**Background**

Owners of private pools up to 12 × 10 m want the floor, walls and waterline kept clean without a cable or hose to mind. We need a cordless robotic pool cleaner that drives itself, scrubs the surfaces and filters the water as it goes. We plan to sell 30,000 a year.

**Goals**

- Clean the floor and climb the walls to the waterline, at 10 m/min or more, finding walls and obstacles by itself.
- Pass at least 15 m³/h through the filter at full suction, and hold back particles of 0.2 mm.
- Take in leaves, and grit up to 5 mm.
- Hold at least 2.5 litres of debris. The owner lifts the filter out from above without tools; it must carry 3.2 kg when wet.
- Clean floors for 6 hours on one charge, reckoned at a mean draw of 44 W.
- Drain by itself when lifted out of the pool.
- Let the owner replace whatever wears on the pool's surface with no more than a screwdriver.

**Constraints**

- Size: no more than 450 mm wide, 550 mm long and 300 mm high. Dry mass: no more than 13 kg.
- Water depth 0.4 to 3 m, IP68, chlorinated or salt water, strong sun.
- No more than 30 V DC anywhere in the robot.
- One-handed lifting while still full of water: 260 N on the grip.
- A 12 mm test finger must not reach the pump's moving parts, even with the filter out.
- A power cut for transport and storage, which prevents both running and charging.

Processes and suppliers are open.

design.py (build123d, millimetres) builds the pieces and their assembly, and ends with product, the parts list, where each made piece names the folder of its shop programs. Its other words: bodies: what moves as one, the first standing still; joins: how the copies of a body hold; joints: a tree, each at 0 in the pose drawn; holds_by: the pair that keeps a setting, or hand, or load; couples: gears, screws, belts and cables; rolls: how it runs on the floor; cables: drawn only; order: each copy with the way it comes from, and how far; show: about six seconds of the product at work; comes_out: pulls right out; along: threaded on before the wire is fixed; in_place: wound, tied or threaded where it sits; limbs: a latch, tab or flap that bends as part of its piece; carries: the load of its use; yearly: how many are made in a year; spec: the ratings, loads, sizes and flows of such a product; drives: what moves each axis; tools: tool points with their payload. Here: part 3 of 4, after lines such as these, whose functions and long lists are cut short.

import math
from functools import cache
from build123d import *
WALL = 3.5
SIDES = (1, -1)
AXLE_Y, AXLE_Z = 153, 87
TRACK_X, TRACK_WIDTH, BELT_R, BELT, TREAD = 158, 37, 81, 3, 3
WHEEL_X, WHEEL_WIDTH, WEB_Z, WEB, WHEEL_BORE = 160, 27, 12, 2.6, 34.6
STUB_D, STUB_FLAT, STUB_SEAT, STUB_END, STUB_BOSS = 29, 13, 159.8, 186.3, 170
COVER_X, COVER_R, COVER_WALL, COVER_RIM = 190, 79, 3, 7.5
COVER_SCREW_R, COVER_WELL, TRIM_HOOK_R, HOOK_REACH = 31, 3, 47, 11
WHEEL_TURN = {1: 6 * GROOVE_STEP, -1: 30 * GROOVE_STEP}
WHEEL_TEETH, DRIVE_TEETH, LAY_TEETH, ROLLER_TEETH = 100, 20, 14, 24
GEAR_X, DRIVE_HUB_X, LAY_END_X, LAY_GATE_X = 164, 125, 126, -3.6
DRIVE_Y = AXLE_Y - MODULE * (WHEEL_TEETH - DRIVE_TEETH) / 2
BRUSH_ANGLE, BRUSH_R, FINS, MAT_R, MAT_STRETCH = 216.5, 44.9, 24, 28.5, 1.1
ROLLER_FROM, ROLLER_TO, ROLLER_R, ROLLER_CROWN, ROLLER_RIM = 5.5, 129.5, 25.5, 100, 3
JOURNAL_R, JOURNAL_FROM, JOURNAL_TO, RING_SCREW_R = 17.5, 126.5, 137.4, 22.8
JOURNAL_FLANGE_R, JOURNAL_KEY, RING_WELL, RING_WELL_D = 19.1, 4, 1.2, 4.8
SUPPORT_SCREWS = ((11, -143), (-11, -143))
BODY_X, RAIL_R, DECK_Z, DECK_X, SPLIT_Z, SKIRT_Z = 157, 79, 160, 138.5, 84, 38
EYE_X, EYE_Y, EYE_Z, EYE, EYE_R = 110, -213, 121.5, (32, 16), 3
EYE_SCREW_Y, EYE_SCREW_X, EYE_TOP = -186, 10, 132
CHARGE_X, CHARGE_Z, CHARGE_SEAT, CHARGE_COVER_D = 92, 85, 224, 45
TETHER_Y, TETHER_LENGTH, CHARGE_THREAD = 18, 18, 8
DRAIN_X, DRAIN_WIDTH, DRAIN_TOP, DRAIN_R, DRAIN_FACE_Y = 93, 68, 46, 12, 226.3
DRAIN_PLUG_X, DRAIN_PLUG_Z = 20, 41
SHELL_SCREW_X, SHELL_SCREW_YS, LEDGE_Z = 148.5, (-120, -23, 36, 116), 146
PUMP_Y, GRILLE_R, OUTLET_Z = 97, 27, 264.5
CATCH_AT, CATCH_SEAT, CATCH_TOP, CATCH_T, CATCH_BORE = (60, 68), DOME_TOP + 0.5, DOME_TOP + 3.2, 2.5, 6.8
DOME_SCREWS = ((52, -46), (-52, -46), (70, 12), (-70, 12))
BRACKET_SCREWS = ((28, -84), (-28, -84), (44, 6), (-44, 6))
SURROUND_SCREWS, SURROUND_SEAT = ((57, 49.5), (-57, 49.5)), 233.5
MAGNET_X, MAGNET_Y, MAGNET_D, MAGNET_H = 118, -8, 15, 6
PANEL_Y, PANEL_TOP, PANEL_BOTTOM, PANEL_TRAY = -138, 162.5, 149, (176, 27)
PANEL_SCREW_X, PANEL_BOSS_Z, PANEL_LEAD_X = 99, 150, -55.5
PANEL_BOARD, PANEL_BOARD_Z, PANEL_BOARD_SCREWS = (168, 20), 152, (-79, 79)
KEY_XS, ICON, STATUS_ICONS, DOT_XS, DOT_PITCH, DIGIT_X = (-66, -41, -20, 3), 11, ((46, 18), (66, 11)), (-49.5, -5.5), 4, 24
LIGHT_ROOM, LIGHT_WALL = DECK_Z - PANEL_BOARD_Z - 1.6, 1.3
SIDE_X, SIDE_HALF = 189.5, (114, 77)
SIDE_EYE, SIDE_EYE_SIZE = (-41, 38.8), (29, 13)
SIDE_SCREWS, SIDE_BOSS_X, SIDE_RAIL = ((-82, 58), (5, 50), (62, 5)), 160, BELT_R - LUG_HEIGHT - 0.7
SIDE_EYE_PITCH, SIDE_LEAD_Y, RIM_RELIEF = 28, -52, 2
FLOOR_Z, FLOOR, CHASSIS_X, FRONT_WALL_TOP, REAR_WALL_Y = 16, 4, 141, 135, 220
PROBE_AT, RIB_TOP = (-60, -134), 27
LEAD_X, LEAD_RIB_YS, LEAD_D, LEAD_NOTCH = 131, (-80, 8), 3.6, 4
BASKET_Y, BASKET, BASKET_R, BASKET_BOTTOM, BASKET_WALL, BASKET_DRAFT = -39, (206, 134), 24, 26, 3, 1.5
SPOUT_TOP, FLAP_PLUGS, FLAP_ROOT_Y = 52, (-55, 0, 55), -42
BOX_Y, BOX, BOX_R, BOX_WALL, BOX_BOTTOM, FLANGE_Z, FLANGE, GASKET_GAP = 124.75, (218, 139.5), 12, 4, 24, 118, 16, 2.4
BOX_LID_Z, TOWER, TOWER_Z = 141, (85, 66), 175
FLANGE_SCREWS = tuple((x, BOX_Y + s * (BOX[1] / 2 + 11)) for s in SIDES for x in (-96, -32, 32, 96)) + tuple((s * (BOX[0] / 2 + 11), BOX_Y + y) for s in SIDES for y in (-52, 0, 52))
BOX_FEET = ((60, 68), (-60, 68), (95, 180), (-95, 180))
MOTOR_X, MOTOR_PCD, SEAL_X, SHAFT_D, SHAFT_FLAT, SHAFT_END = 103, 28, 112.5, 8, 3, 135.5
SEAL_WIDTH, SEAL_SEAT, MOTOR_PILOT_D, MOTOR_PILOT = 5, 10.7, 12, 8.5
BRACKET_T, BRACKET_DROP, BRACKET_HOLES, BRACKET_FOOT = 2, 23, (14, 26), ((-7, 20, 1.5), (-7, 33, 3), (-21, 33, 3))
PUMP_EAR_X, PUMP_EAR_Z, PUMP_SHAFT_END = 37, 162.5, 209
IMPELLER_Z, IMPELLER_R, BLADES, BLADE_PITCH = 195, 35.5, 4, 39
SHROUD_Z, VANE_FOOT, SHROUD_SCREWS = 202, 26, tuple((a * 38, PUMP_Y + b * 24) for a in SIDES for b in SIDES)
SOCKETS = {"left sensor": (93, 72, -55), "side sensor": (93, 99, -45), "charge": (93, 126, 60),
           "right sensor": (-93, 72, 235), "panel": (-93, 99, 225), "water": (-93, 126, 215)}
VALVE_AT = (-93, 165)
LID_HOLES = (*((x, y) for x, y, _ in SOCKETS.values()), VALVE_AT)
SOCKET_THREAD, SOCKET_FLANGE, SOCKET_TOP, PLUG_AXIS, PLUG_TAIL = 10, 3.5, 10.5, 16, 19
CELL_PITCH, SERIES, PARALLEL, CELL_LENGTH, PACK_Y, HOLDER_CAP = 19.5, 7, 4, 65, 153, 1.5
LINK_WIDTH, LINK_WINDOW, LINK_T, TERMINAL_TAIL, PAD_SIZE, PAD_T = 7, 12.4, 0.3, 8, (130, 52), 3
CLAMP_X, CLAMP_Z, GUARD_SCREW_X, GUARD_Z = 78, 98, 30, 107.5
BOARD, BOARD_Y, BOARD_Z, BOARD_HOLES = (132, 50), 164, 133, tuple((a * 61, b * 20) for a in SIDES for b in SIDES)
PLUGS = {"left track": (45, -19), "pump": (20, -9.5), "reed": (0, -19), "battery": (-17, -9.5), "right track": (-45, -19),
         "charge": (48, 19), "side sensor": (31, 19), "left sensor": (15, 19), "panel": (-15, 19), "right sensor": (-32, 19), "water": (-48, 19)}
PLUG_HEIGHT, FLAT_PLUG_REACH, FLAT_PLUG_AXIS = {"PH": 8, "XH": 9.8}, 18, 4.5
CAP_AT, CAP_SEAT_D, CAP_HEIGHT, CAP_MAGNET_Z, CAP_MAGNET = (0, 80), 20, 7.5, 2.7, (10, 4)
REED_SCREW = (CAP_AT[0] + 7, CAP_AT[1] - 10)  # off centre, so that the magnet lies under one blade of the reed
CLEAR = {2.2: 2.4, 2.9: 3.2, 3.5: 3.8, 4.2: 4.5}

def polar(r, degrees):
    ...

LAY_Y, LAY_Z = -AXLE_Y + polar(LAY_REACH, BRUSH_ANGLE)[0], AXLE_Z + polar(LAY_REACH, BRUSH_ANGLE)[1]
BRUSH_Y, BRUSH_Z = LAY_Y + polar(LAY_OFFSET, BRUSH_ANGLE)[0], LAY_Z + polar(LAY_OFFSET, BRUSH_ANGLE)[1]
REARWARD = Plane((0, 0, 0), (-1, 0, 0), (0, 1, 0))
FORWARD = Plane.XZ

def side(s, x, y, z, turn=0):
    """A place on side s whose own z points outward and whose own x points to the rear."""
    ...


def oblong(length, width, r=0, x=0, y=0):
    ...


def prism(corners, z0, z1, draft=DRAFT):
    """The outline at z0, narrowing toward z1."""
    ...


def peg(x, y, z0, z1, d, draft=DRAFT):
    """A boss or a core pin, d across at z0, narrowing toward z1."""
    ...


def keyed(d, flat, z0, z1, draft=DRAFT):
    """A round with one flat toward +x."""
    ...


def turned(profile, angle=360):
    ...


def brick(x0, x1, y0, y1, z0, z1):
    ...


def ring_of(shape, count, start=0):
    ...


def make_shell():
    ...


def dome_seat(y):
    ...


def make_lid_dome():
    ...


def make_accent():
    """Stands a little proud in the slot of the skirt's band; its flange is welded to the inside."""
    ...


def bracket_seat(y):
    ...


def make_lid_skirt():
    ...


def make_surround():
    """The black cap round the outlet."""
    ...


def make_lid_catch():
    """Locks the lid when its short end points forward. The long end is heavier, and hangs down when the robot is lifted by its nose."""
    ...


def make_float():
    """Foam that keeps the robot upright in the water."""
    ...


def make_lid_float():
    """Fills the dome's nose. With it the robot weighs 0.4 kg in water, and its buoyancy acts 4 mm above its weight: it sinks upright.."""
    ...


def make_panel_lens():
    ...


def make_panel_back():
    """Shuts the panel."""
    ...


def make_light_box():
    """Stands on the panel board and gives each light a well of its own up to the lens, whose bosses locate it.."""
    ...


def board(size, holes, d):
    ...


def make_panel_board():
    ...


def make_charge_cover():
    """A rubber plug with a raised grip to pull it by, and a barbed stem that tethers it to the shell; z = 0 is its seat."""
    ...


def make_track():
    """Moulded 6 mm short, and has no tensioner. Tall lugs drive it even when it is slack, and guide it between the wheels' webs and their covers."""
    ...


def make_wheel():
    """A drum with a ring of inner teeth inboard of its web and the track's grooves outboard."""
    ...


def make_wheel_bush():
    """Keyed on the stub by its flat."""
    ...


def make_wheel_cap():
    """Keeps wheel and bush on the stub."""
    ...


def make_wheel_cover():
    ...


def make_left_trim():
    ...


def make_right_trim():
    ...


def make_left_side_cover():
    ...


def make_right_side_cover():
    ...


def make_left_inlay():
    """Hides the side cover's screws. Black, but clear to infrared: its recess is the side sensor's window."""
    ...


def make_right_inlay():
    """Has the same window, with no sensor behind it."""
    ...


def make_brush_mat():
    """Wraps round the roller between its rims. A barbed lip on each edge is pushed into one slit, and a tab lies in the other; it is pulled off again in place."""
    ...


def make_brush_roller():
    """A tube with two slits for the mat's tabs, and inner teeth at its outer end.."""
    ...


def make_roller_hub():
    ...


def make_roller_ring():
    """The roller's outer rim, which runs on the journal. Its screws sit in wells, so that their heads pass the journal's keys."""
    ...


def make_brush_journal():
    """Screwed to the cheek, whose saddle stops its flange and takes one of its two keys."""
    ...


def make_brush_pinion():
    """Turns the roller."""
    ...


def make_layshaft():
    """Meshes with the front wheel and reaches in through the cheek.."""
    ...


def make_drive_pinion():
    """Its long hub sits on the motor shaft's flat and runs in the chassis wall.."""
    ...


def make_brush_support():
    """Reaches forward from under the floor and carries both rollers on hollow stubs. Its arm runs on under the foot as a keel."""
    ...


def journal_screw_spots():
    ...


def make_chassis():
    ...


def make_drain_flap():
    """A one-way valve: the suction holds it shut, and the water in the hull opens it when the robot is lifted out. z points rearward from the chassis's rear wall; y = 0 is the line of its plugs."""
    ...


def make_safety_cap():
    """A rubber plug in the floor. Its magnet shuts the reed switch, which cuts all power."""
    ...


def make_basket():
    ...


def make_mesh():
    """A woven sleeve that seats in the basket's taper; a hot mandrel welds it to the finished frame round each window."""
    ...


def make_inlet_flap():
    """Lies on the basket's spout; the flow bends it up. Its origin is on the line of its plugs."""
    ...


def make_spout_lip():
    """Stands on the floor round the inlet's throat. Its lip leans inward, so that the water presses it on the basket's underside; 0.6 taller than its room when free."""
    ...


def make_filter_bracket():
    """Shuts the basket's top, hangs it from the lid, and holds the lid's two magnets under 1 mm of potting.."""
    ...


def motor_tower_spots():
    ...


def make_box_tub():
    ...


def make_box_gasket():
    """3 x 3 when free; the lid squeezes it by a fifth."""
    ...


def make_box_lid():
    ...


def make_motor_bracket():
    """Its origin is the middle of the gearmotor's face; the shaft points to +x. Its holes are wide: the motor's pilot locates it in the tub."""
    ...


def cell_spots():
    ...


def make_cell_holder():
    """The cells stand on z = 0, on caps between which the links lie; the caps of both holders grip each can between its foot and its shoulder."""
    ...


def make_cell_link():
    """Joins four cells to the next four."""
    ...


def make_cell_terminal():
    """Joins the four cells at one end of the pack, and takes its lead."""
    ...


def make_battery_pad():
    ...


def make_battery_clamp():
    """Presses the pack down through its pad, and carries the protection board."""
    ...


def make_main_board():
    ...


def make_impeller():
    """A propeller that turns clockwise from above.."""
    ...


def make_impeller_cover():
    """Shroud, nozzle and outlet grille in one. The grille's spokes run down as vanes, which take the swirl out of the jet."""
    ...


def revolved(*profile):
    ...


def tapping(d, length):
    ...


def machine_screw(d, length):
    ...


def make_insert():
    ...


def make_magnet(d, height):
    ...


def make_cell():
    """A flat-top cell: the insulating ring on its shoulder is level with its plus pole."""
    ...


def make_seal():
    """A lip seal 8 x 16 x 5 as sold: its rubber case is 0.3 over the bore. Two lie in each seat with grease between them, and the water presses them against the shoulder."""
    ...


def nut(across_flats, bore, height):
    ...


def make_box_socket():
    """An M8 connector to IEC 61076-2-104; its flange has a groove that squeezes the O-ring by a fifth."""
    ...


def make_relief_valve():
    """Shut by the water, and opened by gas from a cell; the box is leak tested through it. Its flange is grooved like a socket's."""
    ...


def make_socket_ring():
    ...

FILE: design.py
def make_lead_plug():
    """A right-angle plug that is moulded onto its lead, which leaves toward +x; z = 0 is the socket's seat."""
    with BuildPart() as body:
        add(turned(((4, SOCKET_FLANGE + 1), (5, SOCKET_FLANGE + 1), (5, 12), (4.5, 12), (4.5, PLUG_AXIS + 4.5, 2), (0, PLUG_AXIS + 4.5), (0, SOCKET_TOP), (4, SOCKET_TOP))))
        add(Pos(0, 0, PLUG_AXIS) * (Plane.YZ * peg(0, 0, 0, PLUG_TAIL, 7.6, 3)))
    return body.part


def make_heat_pad():
    """Leads the pump motor's heat into the roof of the box, which the water cools; squeezed from 3.5 to 3."""
    return revolved((13, 0), (29, 0), (29, 3.5), (13, 3.5))


def make_key_foam():
    """A frame round a key's light, which carries the key's field from its pad up to the lens."""
    # 8 high when free; drawn squeezed
    with BuildPart() as foam:
        with BuildSketch():
            RectangleRounded(ICON - 0.4, ICON - 0.4, 1)
            Rectangle(ICON - 4, ICON - 4, mode=Mode.SUBTRACT)
        extrude(amount=LIGHT_ROOM + 0.4)
    return foam.part


def motor_shaft(root, flat_from, end):
    with BuildPart() as shaft:
        add(turned(((0, root), (SHAFT_D / 2, root), (SHAFT_D / 2, end - 0.5), (SHAFT_D / 2 - 0.5, end), (0, end))))
        add([brick(SHAFT_FLAT, 9, -9, 9, flat_from, end), peg(0, 0, end, end - 11, 4, 0)], mode=Mode.SUBTRACT)
    return shaft.part


def make_gearmotor():
    """z = 0 is its face: planetary gearbox, brushless motor, and the cap over its driver. A long pilot holds its output bearing."""
    r, nose = MOTOR_PILOT_D / 2, MOTOR_PILOT
    with BuildPart() as case:
        add(turned(((0, -80), (17, -80), (18, -79), (18, -62), (17.2, -62), (17.2, -60), (18, -60), (18, -36), (19, -36), (19, 0), (r, 0), (r, nose - 0.6), (r - 0.6, nose), (4.05, nose), (4.05, -20), (0, -20))))
        add(ring_of(peg(MOTOR_PCD / 2, 0, 0, -8, 3, 0), 4, 45), mode=Mode.SUBTRACT)
    return case.part


def make_pump_motor():
    """z = 0 is the top of its ears."""
    with BuildPart() as case:
        add(turned(((0, -28), (30, -28, 3), (30, 9.5), (11, 9.5), (11, 11.5), (4.05, 11.5), (4.05, -20), (0, -20))))
        with BuildSketch():
            SlotCenterToCenter(2 * PUMP_EAR_X, 9)
            Circle(25, mode=Mode.SUBTRACT)
            with GridLocations(2 * PUMP_EAR_X, 0, 2, 1):
                Circle(CLEAR[3.5] / 2, mode=Mode.SUBTRACT)
        extrude(amount=-2.5)
    return case.part


def make_front_sensor():
    """A potted module whose dark window fills the shell's; the origin is the middle of that window."""
    reach, top = EYE_SCREW_Y - EYE_Y, EYE_TOP - EYE_Z
    with BuildPart() as sensor:
        add(FORWARD * prism(oblong(*EYE, EYE_R), 0, -2.2, 0))
        add(brick(-17.5, 17.5, 2.2, 20, -EYE[1] / 2 - 1.5, top))
        add(brick(-15, 15, 20, reach + 4.5, top - 2, top))
        add([peg(s * EYE_SCREW_X, reach, 0, top, CLEAR[2.9], 0) for s in SIDES], mode=Mode.SUBTRACT)
    return sensor.part


def eared(size, z0, z1, pitch):
    """A potted module with two ears on z = 0."""
    with BuildPart() as module:
        add(prism(oblong(*size, 2), z0, z1, 0))
        with BuildSketch():
            SlotCenterToCenter(pitch, 8)
            with GridLocations(pitch, 0, 2, 1):
                Circle(CLEAR[2.9] / 2, mode=Mode.SUBTRACT)
        extrude(amount=2)
    return module.part


def make_side_sensor():
    return eared((16, 32), 0, SIDE_X - 2.5 - SIDE_BOSS_X, SIDE_EYE_PITCH)


def make_water_sensor():
    with BuildPart() as sensor:
        add(eared((22, 12), -4, 7, 32))
        add([peg(s * 6, 0, 7, 15, 3, 0) for s in SIDES])
    return sensor.part


def make_reed_switch():
    with BuildPart() as reed:
        add([brick(-14, 14, 6, 14, -6.8, 2), brick(-4, 4, -4, 6, 0, 2)])
        add(peg(0, 0, 0, 2, CLEAR[2.9], 0), mode=Mode.SUBTRACT)
    return reed.part

def make_desiccant():
    with BuildPart() as bag:
        Box(56, 28, 22, align=(Align.CENTER, Align.CENTER, Align.MIN))
        fillet(bag.edges(), 6)
    return bag.part


def make_protection_board():
    with BuildPart() as guard:
        add(board((70, 40), [(s * GUARD_SCREW_X, 0) for s in SIDES], CLEAR[2.9]))
        add([brick(-22, -2, -16, 16, 1.6, 4.6), brick(4, 22, -16, -9, 1.6, 7), brick(6, 18, 0, 12, 1.6, 3.2)])
    return guard.part


def make_charge_socket():
    """Two pins in a well, behind a flange on z = 0; the M20 thread has a flat. The lead leaves its tail sideways, up the shell's wall and clear of the motor box."""
    with BuildPart() as socket:
        add([peg(0, 0, 0, 2, 27, 0), Rot(0, 0, 90) * keyed(20, 9.1, 0, -CHARGE_THREAD, 0), peg(0, 0, 0, -CHARGE_THREAD - 4, 15, 0)])
        add(peg(0, 0, 2, -7, 13, 0), mode=Mode.SUBTRACT)
        add([peg(s * 2.6, 0, -7, -1, 2, 0) for s in SIDES])
    return socket.part


# Places

UP = Rot(180, 0, 0)
LAND_Z, LID_TOP, PACK_Z = FLANGE_Z + GASKET_GAP, BOX_LID_Z + BOX_WALL, BOX_BOTTOM + BOX_WALL + HOLDER_CAP
WHEELS = [(s, y) for s in SIDES for y in (AXLE_Y, -AXLE_Y)]
CHARGE_AT = REARWARD.location * Pos(-CHARGE_X, CHARGE_Z, CHARGE_SEAT)
SIDE_SENSOR_AT = side(1, SIDE_BOSS_X, SIDE_EYE[0], AXLE_Z + SIDE_EYE[1], 90)


def meshed(turn, toward, ratio):
    """How far a gear is turned when its mate is; both have a tooth or gap in line at the angle toward."""
    return toward + (turn - toward) * ratio


def wheel_at(s, y, x):
    return side(s, x, y, AXLE_Z, WHEEL_TURN[s])


def pinion_at(s, x):
    return side(s, x, DRIVE_Y, AXLE_Z, meshed(WHEEL_TURN[s], 180, WHEEL_TEETH / DRIVE_TEETH))


def lay_turn(s):
    return meshed(WHEEL_TURN[s], s * BRUSH_ANGLE, WHEEL_TEETH / LAY_TEETH)


def lay_at(s, x):
    return side(s, x, LAY_Y, LAY_Z, lay_turn(s))


def brush_at(s, x):
    return side(s, x, BRUSH_Y, BRUSH_Z, meshed(lay_turn(s), s * (BRUSH_ANGLE - 180), LAY_TEETH / ROLLER_TEETH))


def column_x(i):
    return (i - (SERIES - 1) / 2) * CELL_PITCH


if __name__ == "__main__":
    flap, insert, seal, cell, holder, link, terminal = make_drain_flap(), make_insert(), make_seal(), make_cell(), make_cell_holder(), make_cell_link(), make_cell_terminal()
    gearmotor, bracket, drive_pinion = make_gearmotor(), make_motor_bracket(), make_drive_pinion()
    output = motor_shaft(-19.5, DRIVE_HUB_X - MOTOR_X - 0.5, SHAFT_END - MOTOR_X)
    rotor = motor_shaft(-19.5, IMPELLER_Z - PUMP_EAR_Z - 0.5, PUMP_SHAFT_END - PUMP_EAR_Z)
    box_socket, socket_ring, socket_nut, lead_plug = make_box_socket(), make_socket_ring(), nut(18, 12, 6), make_lead_plug()
    magnet, front_sensor, key_foam = make_magnet(MAGNET_D, MAGNET_H), make_front_sensor(), make_key_foam()
    roller, mat, hub, ring, journal = make_brush_roller(), make_brush_mat(), make_roller_hub(), make_roller_ring(), make_brush_journal()
    brush_pinion, layshaft, track = make_brush_pinion(), make_layshaft(), make_track()
    wheel, bush, cap, cover, left_trim, right_trim = make_wheel(), make_wheel_bush(), make_wheel_cap(), make_wheel_cover(), make_left_trim(), make_right_trim()
    large, small, m4 = tapping(3.5, 13), tapping(2.9, 9.5), machine_screw(4, 12)
    assembly = Compound(children=[
        Pos() * make_chassis(),  # Chassis-1
        Pos() * make_spout_lip(),  # Spout lip-1
        *[REARWARD.location * Pos(-s * DRAIN_X, DRAIN_PLUG_Z, REAR_WALL_Y - 0.1) * flap for s in SIDES],  # Drain flap
        Pos(*PROBE_AT, FLOOR_Z + FLOOR + 9) * make_water_sensor(),  # Water sensor-1
        *[Pos(PROBE_AT[0] + s * 16, PROBE_AT[1], FLOOR_Z + FLOOR + 11) * small for s in SIDES],  # Water sensor screw
        Pos(*CAP_AT, FLOOR_Z) * make_safety_cap(),  # Safety cap-1
        Pos(*CAP_AT, FLOOR_Z + CAP_MAGNET_Z) * make_magnet(*CAP_MAGNET),  # Cap magnet-1
        Pos() * make_box_tub(),  # Box tub-1
        *[Pos(x, y, LAND_Z) * insert for x, y in FLANGE_SCREWS],  # Flange insert
        *[Pos(x, y, FLOOR_Z + FLOOR) * UP * insert for x, y in BOX_FEET],  # Foot insert
        *[side(s, SEAL_X + k * SEAL_WIDTH, DRIVE_Y, AXLE_Z) * seal for k in range(2) for s in SIDES],  # Drive seal
        *[side(s, MOTOR_X, DRIVE_Y, AXLE_Z) * gearmotor for s in SIDES],  # Gearmotor
        *[pinion_at(s, MOTOR_X) * output for s in SIDES],  # Gearmotor shaft
        *[Pos(s * MOTOR_X, DRIVE_Y, AXLE_Z) * Rot(0, 0, 90 - 90 * s) * bracket for s in SIDES],  # Motor bracket
        *[side(s, MOTOR_X + BRACKET_T, DRIVE_Y, AXLE_Z, 45 + 90 * k) * Pos(MOTOR_PCD / 2, 0) * machine_screw(3, 8) for s in SIDES for k in range(4)],  # Gearmotor screw
        *[Pos(x, y, AXLE_Z - BRACKET_DROP + BRACKET_T) * large for x, y in motor_tower_spots()],  # Motor bracket screw
        Pos(*REED_SCREW, BOX_BOTTOM + BOX_WALL + 7) * make_reed_switch(),  # Reed switch-1
        Pos(*REED_SCREW, BOX_BOTTOM + BOX_WALL + 9) * small,  # Reed switch screw-1
        Pos(-48, DRIVE_Y - 5, BOX_BOTTOM + BOX_WALL) * make_desiccant(),  # Desiccant-1
        *[Pos(0, PACK_Y, PACK_Z) * holder, Pos(0, PACK_Y, PACK_Z + CELL_LENGTH) * UP * holder],  # Cell holder
        *[Pos(x, PACK_Y + y, PACK_Z) * (Pos(0, 0, CELL_LENGTH) * UP if k // PARALLEL % 2 else Pos()) * cell for k, (x, y) in enumerate(cell_spots())],  # Cell
        *[Pos(column_x(i + 0.5), PACK_Y, PACK_Z - LINK_T if i % 2 else PACK_Z + CELL_LENGTH) * link for i in range(SERIES - 1)],  # Cell link
        *[Pos(column_x(0), PACK_Y, PACK_Z - LINK_T) * terminal, Pos(column_x(SERIES - 1), PACK_Y, PACK_Z + CELL_LENGTH) * terminal],  # Cell terminal
        Pos(0, PACK_Y, PACK_Z + CELL_LENGTH + HOLDER_CAP) * make_battery_pad(),  # Battery pad-1
        Pos(0, PACK_Y, CLAMP_Z) * make_battery_clamp(),  # Battery clamp-1
        *[Pos(s * CLAMP_X, PACK_Y, CLAMP_Z + 2.6) * large for s in SIDES],  # Battery clamp screw
        Pos(0, PACK_Y, GUARD_Z) * make_protection_board(),  # Protection board-1
        *[Pos(s * GUARD_SCREW_X, PACK_Y, GUARD_Z + 1.6) * small for s in SIDES],  # Protection board screw
        Pos(0, 0, FLANGE_Z) * make_box_gasket(),  # Box gasket-1
        Pos() * make_box_lid(),  # Box lid-1
        *[Pos(0, PUMP_Y, TOWER_Z + BOX_WALL + k * SEAL_WIDTH) * seal for k in range(2)],  # Pump seal
        Pos(0, PUMP_Y, PUMP_EAR_Z + 9.5) * make_heat_pad(),  # Heat pad-1
        Pos(0, PUMP_Y, PUMP_EAR_Z) * make_pump_motor(),  # Pump motor-1
        Pos(0, PUMP_Y, PUMP_EAR_Z) * rotor,  # Pump shaft-1
        *[Pos(s * PUMP_EAR_X, PUMP_Y, PUMP_EAR_Z - 2.5) * UP * large for s in SIDES],  # Pump motor screw
        *[Pos(x, y, LID_TOP) * box_socket for x, y, _ in SOCKETS.values()],  # Box socket
        Pos(*VALVE_AT, LID_TOP) * make_relief_valve(),  # Relief valve-1
        *[Pos(x, y, LID_TOP + 0.6) * socket_ring for x, y in LID_HOLES],  # Socket O-ring
        *[Pos(x, y, BOX_LID_Z - 6) * socket_nut for x, y in LID_HOLES],  # Socket nut
        *[Pos(x, y, LID_TOP) * Rot(0, 0, way) * lead_plug for x, y, way in SOCKETS.values()],  # Lead plug
        Pos(0, BOARD_Y, BOARD_Z) * UP * make_main_board(),  # Main board-1
        *[Pos(x, BOARD_Y + y, BOARD_Z - 1.6) * UP * small for x, y in BOARD_HOLES],  # Main board screw
        *[Pos(x, y, LAND_Z + BOX_WALL) * m4 for x, y in FLANGE_SCREWS],  # Flange screw
        *[Pos(x, y, FLOOR_Z) * UP * m4 for x, y in BOX_FEET],  # Box screw
        *[pinion_at(s, 0) * drive_pinion for s in SIDES],  # Drive pinion
        *[pinion_at(s, SHAFT_END + 3) * m4 for s in SIDES],  # Pinion screw
        Pos() * make_brush_support(),  # Brush support-1
        *[Pos(x, y, FLOOR_Z - 3) * UP * large for x, y in SUPPORT_SCREWS],  # Brush support screw
        *[brush_at(s, 0) * roller for s in SIDES],  # Brush roller
        *[brush_at(s, 0) * mat for s in SIDES],  # Brush mat
        *[brush_at(s, 0) * hub for s in SIDES],  # Roller hub
        *[brush_at(s, 0) * ring for s in SIDES],  # Roller ring
        *[brush_at(s, ROLLER_TO + ROLLER_RIM - RING_WELL) * Pos(*polar(RING_SCREW_R, 120 * k)) * tapping(2.2, 9.5) for s in SIDES for k in range(3)],  # Roller screw
        *[side(s, 0, BRUSH_Y, BRUSH_Z, s * (BRUSH_ANGLE - 180)) * journal for s in SIDES],  # Brush journal
        *[side(s, CHASSIS_X, y, z) * small for s in SIDES for y, z in journal_screw_spots()],  # Journal screw
        *[lay_at(s, 0) * brush_pinion for s in SIDES],  # Brush pinion
        *[lay_at(s, 0) * layshaft for s in SIDES],  # Layshaft
        *[lay_at(s, LAY_END_X + 2.5) * small for s in SIDES],  # Layshaft screw
        Pos() * make_shell(),  # Upper shell-1
        *[Pos(s * SHELL_SCREW_X, y, LEDGE_Z - 3.32) * UP * large for s in SIDES for y in SHELL_SCREW_YS],  # Shell screw
        *[Pos(s * EYE_X, EYE_Y, EYE_Z) * front_sensor for s in SIDES],  # Front sensor
        *[Pos(s * EYE_X + k * EYE_SCREW_X, EYE_SCREW_Y, EYE_TOP - 2) * UP * small for s in SIDES for k in SIDES],  # Front sensor screw
        Pos() * make_panel_lens(),  # Panel lens-1
        Pos(0, PANEL_Y, PANEL_BOARD_Z) * make_panel_board(),  # Panel board-1
        Pos(0, PANEL_Y, PANEL_BOARD_Z + 1.6) * make_light_box(),  # Light box-1
        *[Pos(x, PANEL_Y, PANEL_BOARD_Z + 1.6) * key_foam for x in KEY_XS],  # Key foam
        *[Pos(x, PANEL_Y, PANEL_BOARD_Z) * UP * tapping(2.2, 6.5) for x in PANEL_BOARD_SCREWS],  # Panel board screw
        Pos(0, PANEL_Y, PANEL_BOTTOM) * make_panel_back(),  # Panel back-1
        *[Pos(s * PANEL_SCREW_X, PANEL_Y, PANEL_BOSS_Z - 2.5) * UP * small for s in SIDES],  # Panel screw
        CHARGE_AT * make_charge_socket(),  # Charge socket-1
        CHARGE_AT * Pos(0, 0, 0.5 - CHARGE_THREAD) * nut(24, 20, 3),  # Charge socket nut-1
        CHARGE_AT * make_charge_cover(),  # Charge cover-1
        *[Pos(s * MAGNET_X, MAGNET_Y, DECK_Z - 1 - MAGNET_H) * magnet for s in SIDES],  # Deck magnet
        Pos(0, PUMP_Y, IMPELLER_Z) * make_impeller(),  # Impeller-1
        Pos(0, PUMP_Y, PUMP_SHAFT_END + 3) * m4,  # Impeller screw-1
        Pos(0, PUMP_Y, SHROUD_Z) * make_impeller_cover(),  # Impeller cover-1
        *[Pos(x, y, SHROUD_Z + 2.8) * large for x, y in SHROUD_SCREWS],  # Impeller cover screw
        Pos() * make_float(),  # Float-1
        Pos() * make_surround(),  # Impeller surround-1
        *[Pos(x, y, SURROUND_SEAT) * large for x, y in SURROUND_SCREWS],  # Surround screw
        Pos(*CATCH_AT, CATCH_SEAT) * make_lid_catch(),  # Lid catch-1
        Pos(*CATCH_AT, CATCH_TOP) * tapping(4.2, 13),  # Lid catch screw-1
        *[side(s, STUB_SEAT, y, AXLE_Z) * bush for s, y in WHEELS],  # Wheel bush
        *[wheel_at(s, y, WHEEL_X) * wheel for s, y in WHEELS],  # Wheel
        *[side(s, STUB_END, y, AXLE_Z) * cap for s, y in WHEELS],  # Wheel cap
        *[side(s, STUB_BOSS + 2.6, y, AXLE_Z) * tapping(4.2, 16) for s, y in WHEELS],  # Wheel cap screw
        *[wheel_at(s, y, COVER_X) * cover for s, y in WHEELS],  # Wheel cover
        *[wheel_at(s, y, COVER_X + COVER_WALL - COVER_WELL) * Pos(*polar(COVER_SCREW_R, 120 * k)) * large for s, y in WHEELS for k in range(3)],  # Wheel cover screw
        *[wheel_at(s, y, COVER_X + COVER_WALL) * left_trim for s, y in WHEELS[:2]],  # Left trim
        *[wheel_at(s, y, COVER_X + COVER_WALL) * right_trim for s, y in WHEELS[2:]],  # Right trim
        side(1, SIDE_X, 0, AXLE_Z) * make_left_side_cover(),  # Left side cover-1
        side(-1, SIDE_X, 0, AXLE_Z) * make_right_side_cover(),  # Right side cover-1
        *[side(s, SIDE_BOSS_X + COVER_WALL, y, AXLE_Z + z) * large for s in SIDES for y, z in SIDE_SCREWS],  # Side cover screw
        SIDE_SENSOR_AT * make_side_sensor(),  # Side sensor-1
        *[SIDE_SENSOR_AT * Pos(s * SIDE_EYE_PITCH / 2, 0, 2) * small for s in SIDES],  # Side sensor screw
        side(1, SIDE_X, 0, AXLE_Z) * make_left_inlay(),  # Left inlay-1
        side(-1, SIDE_X, 0, AXLE_Z) * make_right_inlay(),  # Right inlay-1
        *[side(s, TRACK_X, 0, AXLE_Z) * track for s in SIDES],  # Track
        Pos() * make_lid_dome(),  # Lid dome-1
        Pos() * make_accent(),  # Accent-1
        Pos() * make_lid_float(),  # Lid float-1
        Pos() * make_lid_skirt(),  # Lid skirt-1
        *[Pos(x, y, dome_seat(y) - 2.5) * UP * large for x, y in DOME_SCREWS],  # Dome screw
        Pos() * make_filter_bracket(),  # Filter bracket-1
        *[Pos(s * MAGNET_X, MAGNET_Y, DECK_Z + 1) * magnet for s in SIDES],  # Lid magnet
        *[Pos(x, y, bracket_seat(y) - 2.5) * UP * large for x, y in BRACKET_SCREWS],  # Filter bracket screw
        Pos() * make_basket(),  # Filter basket-1
        Pos() * make_mesh(),  # Filter mesh-1
        Pos(0, FLAP_ROOT_Y, SPOUT_TOP) * make_inlet_flap(),  # Inlet flap-1
    ])


def named(piece, *numbers):
    return [f"{piece}-{n}" for n in numbers]


def every(piece, count, first=1):
    return named(piece, *range(first, first + count))


def put(copies, way=None, travel=20):
    return {"put": copies, "from": way, "travel": travel} if way else {"put": copies}


def moulded(material, finish, *pieces):
    return {piece: {"folder": piece.lower().replace(" ", "_"), "material": material, "finish": finish} for piece in pieces}


def standard(name, *pieces):
    return {piece: {"bought": name, "finish": "stainless steel", "material": "stainless steel 316"} for piece in pieces}


def unit(name, finish, grams, **more):
    return {"bought": name, "finish": finish, "grams": grams, **more}


def thread(d, pitch, start, end, male=False):
    return {"male": male, "d": d, "pitch": pitch, "from": start, "to": end}


def lead(d, finish, start, end, *points):
    """A cable on the frame that leaves in the direction start and arrives in the direction end."""
    steps = [(Vector(b) - Vector(a)).normalized() for a, b in zip(points, points[1:])]
    square = lambda way: max(map(abs, way)) > 0.9999
    ways = [start, *(u if square(u) else v if square(v) else u + v for u, v in zip(steps, steps[1:])), end]
    return {"d": d, "finish": finish, "through": [["frame", list(p), list(Vector(w).normalized())] for p, w in zip(points, ways)]}


def harness(d, apart, start, end, *points):
    """Supply, return and a signal cable side by side."""
    return [lead(d, f"{colour} rubber", start, end, *(tuple(Vector(p) + Vector(step) * k) for p, step in zip(points, apart))) for k, colour in ((-1, "red"), (0, "black"), (1, "yellow"))]


def socket(name, series="PH"):
    """Where the wires leave an upright plug on the main board."""
    return PLUGS[name][0], BOARD_Y + PLUGS[name][1], BOARD_Z - 1.6 - PLUG_HEIGHT[series]


def flat_socket(name):
    return PLUGS[name][0], BOARD_Y + PLUGS[name][1] - FLAT_PLUG_REACH, BOARD_Z - 1.6 - FLAT_PLUG_AXIS


def pigtail(name):
    """From a plug on the main board to its socket in the lid."""
    (x, y, z), (to_x, to_y, _) = socket(name), SOCKETS[name]
    s = math.copysign(1, to_x)
    return lead(2, "grey rubber", BELOW, ABOVE, (x, y, z), (x + s * 9, y - 6, 114.5), (s * 76, y - 19, 114), (to_x - s * 3, to_y + 19, 116), (to_x, to_y, LID_TOP - SOCKET_THREAD))


def outer_lead(name, end, *points):
    """From its plug on the motor box to what it serves."""
    x, y, way = SOCKETS[name]
    dx, dy = polar(PLUG_TAIL, way)
    return lead(LEAD_D, "black rubber", (dx, dy, 0), end, (x + dx, y + dy, LID_TOP + PLUG_AXIS), *points)


def notches(s, layer):
    """A lead's places in the notched ribs of side s, from the rear."""
    return [(s * LEAD_X, y, DECK_Z - WALL - (LEAD_D + 0.4) * (layer + 0.6)) for y in LEAD_RIB_YS[::-1]]


def balance_wire(i):
    """From link i of the pack to the protection board; the links lie above and below in turn."""
    x, edge = column_x(i + 1 - i % 2), PACK_Y - (PARALLEL - 1) * CELL_PITCH / 2 - LINK_WIDTH / 2
    end = [(6 + 2.8 * i, PACK_Y - 21, 120), (6 + 2.8 * i, PACK_Y - 13, GUARD_Z + 7)]
    if i % 2 == 0:
        return lead(1, "white rubber", ABOVE, BELOW, (x, edge + 1, PACK_Z + CELL_LENGTH + LINK_T), (x, edge + 1, 106), *end)
    low = PACK_Z - LINK_T - 0.5
    return lead(1, "white rubber", AHEAD, BELOW, (x, edge + 1, low), (x, edge - 7, low), (x, edge - 11, 33), (x, edge - 11, 45), (x / 3 + 3, edge - 10, 80), (x / 4 + 5, edge - 6, 108), *end)


ABOVE, BELOW, AHEAD, BEHIND, LEFT, RIGHT = [0, 0, 1], [0, 0, -1], [0, -1, 0], [0, 1, 0], [1, 0, 0], [-1, 0, 0]
TOP_LEAD_Z, CHARGE_LEAD_Y = notches(1, 0)[0][2], CHARGE_SEAT - CHARGE_THREAD - 2
HANDS = [("left", 1, 1, LEFT, RIGHT), ("right", 2, -1, RIGHT, LEFT)]
GEARMOTOR = "brushless gear motor 24 V 10 W, 76:1, 110 rpm, 0.5 N m, with driver and Hall sensors"
PUMP_MOTOR = "flat brushless motor 24 V 75 W, 2800 rpm, 0.25 N m, two ball bearings, with driver and Hall sensors"
WHITE, BLACK, GREY, NATURAL = "#f2f3f5 plastic", "#121214 plastic", "#2e2f33 plastic", "#e9e6dc plastic"


def drive_steps(hand, n, s, out, inward):
    return [{"group": f"{hand} motor", "steps": [put([f"Gearmotor-{n}", f"Gearmotor shaft-{n}"]), put([f"Motor bracket-{n}"], out, 40), put(every("Gearmotor screw", 4, 4 * n - 3), out)]},
            {"put": [f"@{hand} motor"], "path": [[-s * 28, 0, 0], [0, 0, 70]]},
            put(every("Motor bracket screw", 2, 2 * n - 1), ABOVE, 70)]


def brush_steps(hand, n, s, out, inward):
    return [{"group": f"{hand} brush", "steps": [put([f"Brush roller-{n}"]), put([f"Roller hub-{n}"], inward), put([f"Brush pinion-{n}"], out),
                                                 put([f"Roller ring-{n}"], out), put(every("Roller screw", 3, 3 * n - 2), out), put([f"Brush journal-{n}"], out)]},
            put([f"@{hand} brush"], out, 25)]


def gear_steps(hand, n, s, out, inward):
    return [put(every("Journal screw", 2, 2 * n - 1), out, 60), put([f"Layshaft-{n}"], out, 65), put([f"Layshaft screw-{n}"], out, 70),
            put([f"Drive pinion-{n}"], out, 65), put([f"Pinion screw-{n}"], out, 65)]


def side_steps(hand, n, s, out, inward):
    pair = lambda piece: every(piece, 2, 2 * n - 1)
    return [put(pair("Wheel bush"), out, 35), put(pair("Wheel"), out, 35), put(pair("Wheel cap"), out, 25), put(pair("Wheel cap screw"), out, 40),
            put([f"{hand.title()} side cover-1"], out, 40), put(every("Side cover screw", 3, 3 * n - 2), out, 50), put([f"{hand.title()} inlay-1"], out),
            put(pair("Wheel cover"), out), put(every("Wheel cover screw", 6, 6 * n - 5), out), put(every(f"{hand.title()} trim", 2), out),
            {"put": [f"Track-{n}"], "in_place": "wound"}]


def wheel_body(k):
    return [f"Wheel-{k}", f"Wheel cover-{k}", f"{'Left' if k < 3 else 'Right'} trim-{2 - k % 2}", *every("Wheel cover screw", 3, 3 * k - 2)]


product = {
    "name": "Cordless robotic pool cleaner",
    "yearly": 30000,
    "pieces": {
        **moulded("ASA", WHITE, "Chassis", "Upper shell", "Wheel cover", "Left side cover", "Right side cover"),
        **moulded("ASA", BLACK, "Impeller surround", "Impeller cover", "Left trim", "Right trim"),
        # The lens is smoked, and lets the lamps through
        **moulded("PC", BLACK, "Lid dome", "Lid skirt", "Panel lens", "Panel back", "Left inlay", "Right inlay"),
        **moulded("PC", "#ff7f11 plastic", "Accent"),
        **moulded("ABS", GREY, "Filter bracket"),
        **moulded("ABS", BLACK, "Light box"),
        **moulded("PP", GREY, "Filter basket"),
        **moulded("PBT-GF30 V0", GREY, "Box tub", "Box lid"),
        **moulded("PC-ABS V0", GREY, "Cell holder", "Battery clamp"),
        **moulded("acetal (POM)", GREY, "Wheel", "Brush roller", "Roller hub"),
        # Acetal doesn't swell in water, which lubricates it
        **moulded("acetal (POM)", NATURAL, "Drive pinion", "Layshaft", "Brush pinion"),
        **moulded("HDPE", GREY, "Wheel bush", "Roller ring"),
        **moulded("ASA", GREY, "Wheel cap", "Brush support", "Brush journal"),
        **moulded("PP-GF30", BLACK, "Impeller"),
        **moulded("TPU", "#2b2b2d rubber", "Track"),
        **moulded("TPU", "#18181a rubber", "Brush mat"),
        **moulded("silicone", "#c9c8c0 rubber", "Drain flap", "Inlet flap", "Box gasket", "Spout lip"),
        **moulded("rubber EPDM", "#3a3a3c rubber", "Charge cover"),
        **moulded("rubber EPDM", "#d8431c rubber", "Safety cap"),
        **moulded("foam", "white foam", "Float"),
        **moulded("foam", "black foam", "Lid float"),
        "Battery pad": {"folder": "battery_pad", "material": "foam", "finish": "black foam"},
        "Motor bracket": {"folder": "motor_bracket", "material": "galvanised steel DX51D", "finish": "zinc steel"},
        "Lid catch": {"folder": "lid_catch", "material": "stainless steel 316", "finish": "stainless steel"},
        # The strip for links and terminals comes nickel plated
        "Cell link": {"folder": "cell_link", "material": "steel DC01", "finish": "nickel"},
        "Cell terminal": {"folder": "cell_terminal", "material": "steel DC01", "finish": "nickel"},
        "Main board": {"folder": "main_board", "material": "FR4", "finish": "blue plastic"},
        "Panel board": {"folder": "panel_board", "material": "FR4", "finish": "green plastic"},
        "Gearmotor": unit(GEARMOTOR, "steel", 420, threads=[thread(3, 0.5, [*polar(MOTOR_PCD / 2, 45 + 90 * k), 0], [*polar(MOTOR_PCD / 2, 45 + 90 * k), -8]) for k in range(4)]),
        "Gearmotor shaft": unit(GEARMOTOR, "stainless steel", 20, material="stainless steel 316", threads=[thread(4, 0.7, [0, 0, SHAFT_END - MOTOR_X], [0, 0, SHAFT_END - MOTOR_X - 11])]),
        "Pump motor": unit(PUMP_MOTOR, "light grey paint", 560),
        "Pump shaft": unit(PUMP_MOTOR, "stainless steel", 25, material="stainless steel 316", threads=[thread(4, 0.7, [0, 0, PUMP_SHAFT_END - PUMP_EAR_Z], [0, 0, PUMP_SHAFT_END - PUMP_EAR_Z - 11])]),
        "Impeller screw": unit("left-hand pan head screw M4x12", "stainless steel", 2, material="stainless steel 316", threads=[thread(4, 0.7, [0, 0, 0], [0, 0, -12], True)]),
        "Drive seal": unit("spring-loaded lip seal 8 x 16 x 5", "black rubber", 2, material="rubber NBR"),
        "Pump seal": unit("spring-loaded lip seal 8 x 16 x 5", "black rubber", 2, material="rubber NBR"),
        "Cell": unit("lithium-ion cell 18650, 3.6 V 3.5 Ah, flat top, sleeved steel can", "#c8452c plastic", 48, material="steel DC01"),
        "Protection board": unit("7S lithium-ion protection board 25.2 V 10 A with balancer and thermistor", "green plastic", 25),
        "Reed switch": unit("reed switch 30 V 0.1 A, screw mount", BLACK, 4),
        "Front sensor": unit("potted infrared distance sensor 5 V 30 mA", "#2a2a2c plastic", 20),
        "Side sensor": unit("potted infrared distance sensor 5 V 30 mA, side mount", "#2a2a2c plastic", 15),
        "Water sensor": unit("potted water sensor 3.3 V with two stainless probes", BLACK, 8),
        "Charge socket": unit("sealed two-pin charge socket M20, 30 V 3 A, side lead", BLACK, 9, threads=[thread(20, 1, [0, 0, 0], [0, 0, -CHARGE_THREAD], True)]),
        "Charge socket nut": unit("plastic lock nut M20x1", BLACK, 2, threads=[thread(20, 1, [0, 0, 0], [0, 0, 3])]),
        "Filter mesh": unit("woven polypropylene filter mesh, 180 micron", "#e6e6e6 plastic", 9, material="PP"),
        "Desiccant": unit("silica gel bag 25 g, self-adhesive", "white fabric", 25),
        # Each of the six pairs has a coding of its own, so that no plug fits another's socket; drawn alike
        "Box socket": unit("sealed M8 panel socket, four poles, 30 V 4 A, IP68, with pigtail", BLACK, 8,
                           threads=[thread(12, 1.5, [0, 0, 0], [0, 0, -SOCKET_THREAD], True), thread(8, 1, [0, 0, SOCKET_TOP], [0, 0, SOCKET_FLANGE], True)]),
        "Lead plug": unit("sealed right-angle M8 plug, four poles, 30 V 4 A, IP68", BLACK, 7, threads=[thread(8, 1, [0, 0, SOCKET_FLANGE + 1], [0, 0, SOCKET_TOP])]),
        "Relief valve": unit("one-way pressure relief valve M12x1.5, opens at 0.3 bar, IP68", BLACK, 4, threads=[thread(12, 1.5, [0, 0, 0], [0, 0, -SOCKET_THREAD], True)]),
        "Socket O-ring": {"bought": "ORING 12x1.5", "finish": "black rubber", "material": "rubber EPDM"},
        "Heat pad": unit("thermal gap pad, 3 W/mK, die-cut ring", "#8fa3b8 rubber", 20, material="silicone"),
        "Key foam": unit("conductive foam frame, self-adhesive", "grey foam", 0.1, material="foam"),
        "Flange insert": {"bought": "INSERT M4x8"},
        "Foot insert": {"bought": "INSERT M4x8"},
        # The magnets of deck and lid are potted in their pockets, out of the water
        "Deck magnet": {"bought": "MAGNET 15x6"},
        "Cap magnet": {"bought": "MAGNET 10x4"},
        "Lid magnet": {"bought": "MAGNET 15x6"},
        **standard("ISO4035 M12x1.5", "Socket nut"),
        # The machine screws have a thread-locking patch
        **standard("ISO7045 M3x8", "Gearmotor screw"),
        **standard("ISO7045 M4x12", "Flange screw", "Box screw", "Pinion screw"),
        **standard("TAPPING 2.2x6.5", "Panel board screw"),
        **standard("TAPPING 2.2x9.5", "Roller screw"),
        **standard("TAPPING 2.9x9.5", "Water sensor screw", "Reed switch screw", "Main board screw", "Journal screw", "Layshaft screw", "Front sensor screw", "Panel screw", "Side sensor screw",
                   "Protection board screw"),
        **standard("TAPPING 3.5x13", "Motor bracket screw", "Battery clamp screw", "Pump motor screw", "Brush support screw", "Shell screw", "Impeller cover screw", "Surround screw",
                   "Wheel cover screw", "Side cover screw", "Dome screw", "Filter bracket screw"),
        **standard("TAPPING 4.2x13", "Lid catch screw"),
        **standard("TAPPING 4.2x16", "Wheel cap screw"),
    },
    "bodies": {
        "frame": ["Chassis-1"],
        **{name: copies for hand, n, *_ in HANDS for name, copies in {
            f"{hand} rear wheel": wheel_body(2 * n - 1),
            f"{hand} front wheel": wheel_body(2 * n),
            f"{hand} pinion": [f"Gearmotor shaft-{n}", f"Drive pinion-{n}", f"Pinion screw-{n}"],
            f"{hand} layshaft": [f"Layshaft-{n}", f"Brush pinion-{n}", f"Layshaft screw-{n}"],
            f"{hand} brush": [f"Brush roller-{n}", f"Brush mat-{n}", f"Roller hub-{n}", f"Roller ring-{n}", *every("Roller screw", 3, 3 * n - 2)]}.items()},
        "safety cap": ["Safety cap-1", "Cap magnet-1"],
        "charge cover": ["Charge cover-1"],
        "lid catch": ["Lid catch-1"],
        "impeller": ["Pump shaft-1", "Impeller-1", "Impeller screw-1"],
        "basket": ["Lid dome-1", "Accent-1", "Lid float-1", "Lid skirt-1", "Filter bracket-1", "Filter basket-1", "Filter mesh-1", "Inlet flap-1",
                   *every("Dome screw", 4), *every("Filter bracket screw", 4), *every("Lid magnet", 2)],
    },

    "joins": [
        *([copy, "Chassis-1", "snap"] for copy in every("Drain flap", 2)),
        *([copy, "Box tub-1", "press"] for copy in every("Drive seal", 4)),
        *([copy, "Box lid-1", "press"] for copy in every("Pump seal", 2)),
        # The inserts are knurled and set by heat
        *([copy, "Box tub-1", "press"] for copy in every("Flange insert", len(FLANGE_SCREWS)) + every("Foot insert", 4)),
        *([copy, "Panel board-1", "glue"] for copy in every("Key foam", len(KEY_XS))),
        *([f"Cell link-{i + 1}", copy, "weld"] for i in range(SERIES - 1) for copy in every("Cell", 2 * PARALLEL, PARALLEL * i + 1)),
        *([f"Cell terminal-{n}", copy, "weld"] for n, i in ((1, 0), (2, SERIES - 1)) for copy in every("Cell", PARALLEL, PARALLEL * i + 1)),
        *(join for hand, n, *_ in HANDS for join in (
            # The slit tube springs onto its hub, which is keyed in the slits and shut in by the support
            [f"Roller hub-{n}", f"Brush roller-{n}", "press"],
            [f"{hand.title()} inlay-1", f"{hand.title()} side cover-1", "snap"],
            [f"{hand.title()} trim-1", f"Wheel cover-{2 * n - 1}", "snap"],
            [f"{hand.title()} trim-2", f"Wheel cover-{2 * n}", "snap"],
            [f"Deck magnet-{n}", "Upper shell-1", "glue"],
            [f"Lid magnet-{n}", "Filter bracket-1", "glue"])),
        ["Spout lip-1", "Chassis-1", "snap"],
        ["Cap magnet-1", "Safety cap-1", "snap"],
        ["Desiccant-1", "Box tub-1", "glue"],
        ["Battery pad-1", "Battery clamp-1", "glue"],
        ["Panel back-1", "Panel lens-1", "weld"],
        ["Accent-1", "Lid skirt-1", "weld"],
        ["Filter basket-1", "Filter mesh-1", "weld"],
        ["Inlet flap-1", "Filter basket-1", "snap"],
        ["Filter basket-1", "Filter bracket-1", "snap"],
    ],
    "joints": [
        *({"name": f"{hand} {name}", "type": "hinge", "on": "frame", "moves": f"{hand} {body}", "at": [s * x, y, z], "axis": [1, 0, 0]} for hand, n, s, *_ in HANDS for name, body, x, y, z in (
            ("track", "rear wheel", WHEEL_X + WEB_Z, AXLE_Y, AXLE_Z),
            ("front wheel", "front wheel", WHEEL_X + WEB_Z, -AXLE_Y, AXLE_Z),
            ("pinion", "pinion", CHASSIS_X, DRIVE_Y, AXLE_Z),
            ("layshaft", "layshaft", CHASSIS_X, LAY_Y, LAY_Z),
            ("brush", "brush", ROLLER_TO / 2, BRUSH_Y, BRUSH_Z))),
        {"name": "pump", "type": "hinge", "on": "frame", "moves": "impeller", "at": [0, PUMP_Y, PUMP_EAR_Z], "axis": [0, 0, -1]},
        # Drawn open; a quarter turn brings it over the lid's edge
        {"name": "lid catch", "type": "hinge", "on": "frame", "moves": "lid catch", "at": [*CATCH_AT, CATCH_SEAT], "axis": BELOW},
        # Two pairs of magnets hold the basket down with 57 N; water and spout lip push it out with 44 N when the robot hangs by its handle, and the catch takes the jerks
        {"name": "basket", "type": "slide", "on": "frame", "moves": "basket", "at": [0, BASKET_Y, DECK_Z], "axis": [0, 0, 1], "range": [0, 240], "comes_out": True},
        {"name": "safety cap", "type": "slide", "on": "frame", "moves": "safety cap", "at": [*CAP_AT, FLOOR_Z], "axis": BELOW, "range": [0, CAP_HEIGHT + 1], "comes_out": True,
         "holds_by": ["Safety cap-1", "Chassis-1"]},
        {"name": "charge cover", "type": "slide", "on": "frame", "moves": "charge cover", "at": [CHARGE_X, CHARGE_SEAT, CHARGE_Z], "axis": BEHIND, "range": [0, TETHER_LENGTH - 4],
         "holds_by": ["Charge cover-1", "Charge socket-1"]},
    ],
    "couples": [couple for hand, n, *_ in HANDS for couple in (
        {"follows": f"{hand} pinion", "drive": f"{hand} track", "ratio": WHEEL_TEETH / DRIVE_TEETH, "between": [f"Drive pinion-{n}", f"Wheel-{2 * n - 1}"]},
        {"follows": f"{hand} front wheel", "drive": f"{hand} track", "between": [f"Wheel-{2 * n}", f"Wheel-{2 * n - 1}"], "belt": f"Track-{n}"},
        {"follows": f"{hand} layshaft", "drive": f"{hand} front wheel", "ratio": WHEEL_TEETH / LAY_TEETH, "between": [f"Layshaft-{n}", f"Wheel-{2 * n}"]},
        {"follows": f"{hand} brush", "drive": f"{hand} layshaft", "ratio": LAY_TEETH / ROLLER_TEETH, "between": [f"Brush roller-{n}", f"Brush pinion-{n}"]})],
    # At 2800 rpm the impeller and its seals take 0.24 N m, and it drives about 18 m3/h through 8.7 kPa of inlet, mesh and nozzle; the jet presses the tracks on a wall with 17 N.
    "drives": [
        *({"joint": f"{hand} track", "by": [f"Gearmotor-{n}", f"Gearmotor shaft-{n}"], "rated": 2.3, "peak": 5.7, "speed": 132, "brake": False} for hand, n, *_ in HANDS),
        {"joint": "pump", "by": ["Pump motor-1", "Pump shaft-1"], "rated": 0.25, "peak": 0.3, "speed": 16800, "brake": False},
    ],
    "rolls": {"along": AHEAD, "wheels": [[f"{hand} track", f"Wheel-{2 * n - 1}"] for hand, n, *_ in HANDS], "driven_by": "left track"},
    # Rails: 25.2 V, 10 A from the 7S4P pack (14 Ah, 353 Wh) through its protection board and the main board's 10 A fuse;
    #   system rail 25.2 V, behind a two-way switch that the reed switch opens when the magnetic cap is on: then it neither runs nor charges;
    #   charge input 29.4 V, 2.5 A through a diode onto the system rail, so that it wakes a flat pack without the controller;
    #   3.3 V, 0.6 A from the system rail for controller, radio and panel, which sleep on 0.1 mA when the robot is off;
    #   motor rail 25.2 V, 5 A and briefly 7.5 A, on only while both the controller and the panel's power key, by a wire of its own, say so; 5 V, 0.6 A from it for the sensors.
    # Track motors: own drivers, 0.6 A rated and 1.5 A peak each; five cores (supply, ground, and speed, direction and Hall pulses in one sheath).
    # Pump motor: own driver, 3.5 A rated and 4.2 A peak; five cores likewise. None of the three has a brake.
    # Infrared sensors: 5 V and an analogue input each. Water probes: an analogue input. Panel: 3.3 V, a one-wire serial link and the power key's wire. Gyroscope: on the main board.
    # The leads between tub and lid lie in loops, so that the lid can be set down beside the tub. The outer leads unplug from the shut box.
    "cables": [
        lead(2.4, "red rubber", ABOVE, BELOW, (column_x(6), PACK_Y - 35, PACK_Z + CELL_LENGTH + LINK_T), (51, PACK_Y - 30, 107), (32, PACK_Y - 18, 118), (26, PACK_Y - 14, GUARD_Z + 1.6)),
        lead(2.4, "black rubber", ABOVE, BELOW, (column_x(0) - 1, PACK_Y - 41.4, PACK_Z), (-62, PACK_Y - 43, 41), (-66, PACK_Y - 39, 70), (-72, PACK_Y - 38, 94), (-52, PACK_Y - 28, 112), (-31, PACK_Y - 16, 117), (-26, PACK_Y - 14, GUARD_Z + 1.6)),
        *(balance_wire(i) for i in range(SERIES - 1)),
        # The thermistor's bead is taped to a cell
        lead(1.2, "grey rubber", ABOVE, BELOW, (-26, PACK_Y - 18, GUARD_Z + 1.6), (-24, PACK_Y - 26, 115), (-19, PACK_Y - 42, 102), (-19, PACK_Y - 42, 84), (column_x(2), PACK_Y - 39.1, 66)),
        *(lead(2.4, f"{colour} rubber", ABOVE, BEHIND, (-29 + 2 * s, PACK_Y + 12, GUARD_Z + 1.6), (-36 + 2 * s, PACK_Y + 7, 120), (-68 + 2 * s, 128, 121), (-66 + 2 * s, 92, 121), (-46, 76 + 2 * s, 121),
               (-25 - 2 * s, 94, 123), *(tuple(Vector(flat_socket("battery")) - Vector(2 * s, ahead)) for ahead in (12, 0))) for s, colour in ((-1, "red"), (1, "black"))),
        *(core for hand, n, s, out, _ in HANDS for core in harness(1.6, [(s * 2, 0, 0)] * 3 + [(0, 0, 2)] * 4, BELOW, out, socket(f"{hand} track", "XH"), (s * 46, 134, 112), (s * 50, 92, 112), (s * 34, 66, 106),
                                                                  (s * 11, 72, 93), (s * 12, 89, AXLE_Z), (s * (MOTOR_X - 80), DRIVE_Y, AXLE_Z))),
        *harness(2, [(3, 0, 0)] * 3, AHEAD, ABOVE, flat_socket("pump"), (16, 119, flat_socket("pump")[2]), (15, 111, PUMP_EAR_Z - 28)),
        lead(1.8, "white rubber", BELOW, BELOW, socket("reed"), (0, 135, 115), (0, 105, 116), (0, 68, 110), (0, 62, 78), (5, 77, 54), (REED_SCREW[0], CAP_AT[1], BOX_BOTTOM + BOX_WALL + 9)),
        *(pigtail(name) for name in SOCKETS),
        *(outer_lead(f"{hand} sensor", AHEAD, (s * 119, 36, 153), *notches(s, 2 - n), (s * 123, -120, 146), (s * EYE_X, -150, FRONT_WALL_TOP + 2), (s * EYE_X, -162, FRONT_WALL_TOP + 2),
                     (s * EYE_X, -179, 126.5), (s * EYE_X, EYE_Y + 20, 122)) for hand, n, s, *_ in HANDS),
        outer_lead("side sensor", BELOW, (122, 62, 154.5), (LEAD_X, 25, TOP_LEAD_Z), notches(1, 0)[0], (LEAD_X, SIDE_LEAD_Y + 38, TOP_LEAD_Z), (126, SIDE_LEAD_Y + 14, TOP_LEAD_Z), (137.5, SIDE_LEAD_Y, TOP_LEAD_Z),
                   (144, SIDE_LEAD_Y, TOP_LEAD_Z), (162, SIDE_LEAD_Y, 149), (170, SIDE_LEAD_Y, AXLE_Z + SIDE_EYE[1] + 8)),
        # The charge lead comes to its socket at a slant, beside the stem of the cover's tether
        outer_lead("charge", [-0.6, 0, -0.8], (112, 164, 158), (109, 187, 152), (105, 204, 140), (CHARGE_X + 10, CHARGE_LEAD_Y, 117), (CHARGE_X + 10, CHARGE_LEAD_Y, 107), (CHARGE_X + 4.5, CHARGE_LEAD_Y, CHARGE_Z + 6)),
        outer_lead("panel", ABOVE, (-122, 62, 154), *notches(-1, 1), (-122, -112, 139), (-100, -131, 123), (-73, PANEL_Y + 1, 120), (PANEL_LEAD_X, PANEL_Y, 139), (PANEL_LEAD_X, PANEL_Y, PANEL_BOARD_Z)),
        outer_lead("water", BELOW, (-124, 95, 152), (-130, 55, 146), *notches(-1, 2), (-124, -112, 128), (-100, -130, 98), (-70, PROBE_AT[1], 68), (*PROBE_AT, 48), (*PROBE_AT, FLOOR_Z + FLOOR + 16)),
    ],
    "order": [
        put(["Chassis-1"]), put(["Spout lip-1"], ABOVE, 140), put(every("Drain flap", 2), BEHIND, 30), put(["Water sensor-1"], ABOVE, 140), put(every("Water sensor screw", 2), ABOVE, 140),
        put(["Side sensor-1"], LEFT, 30), put(every("Side sensor screw", 2), LEFT, 40),
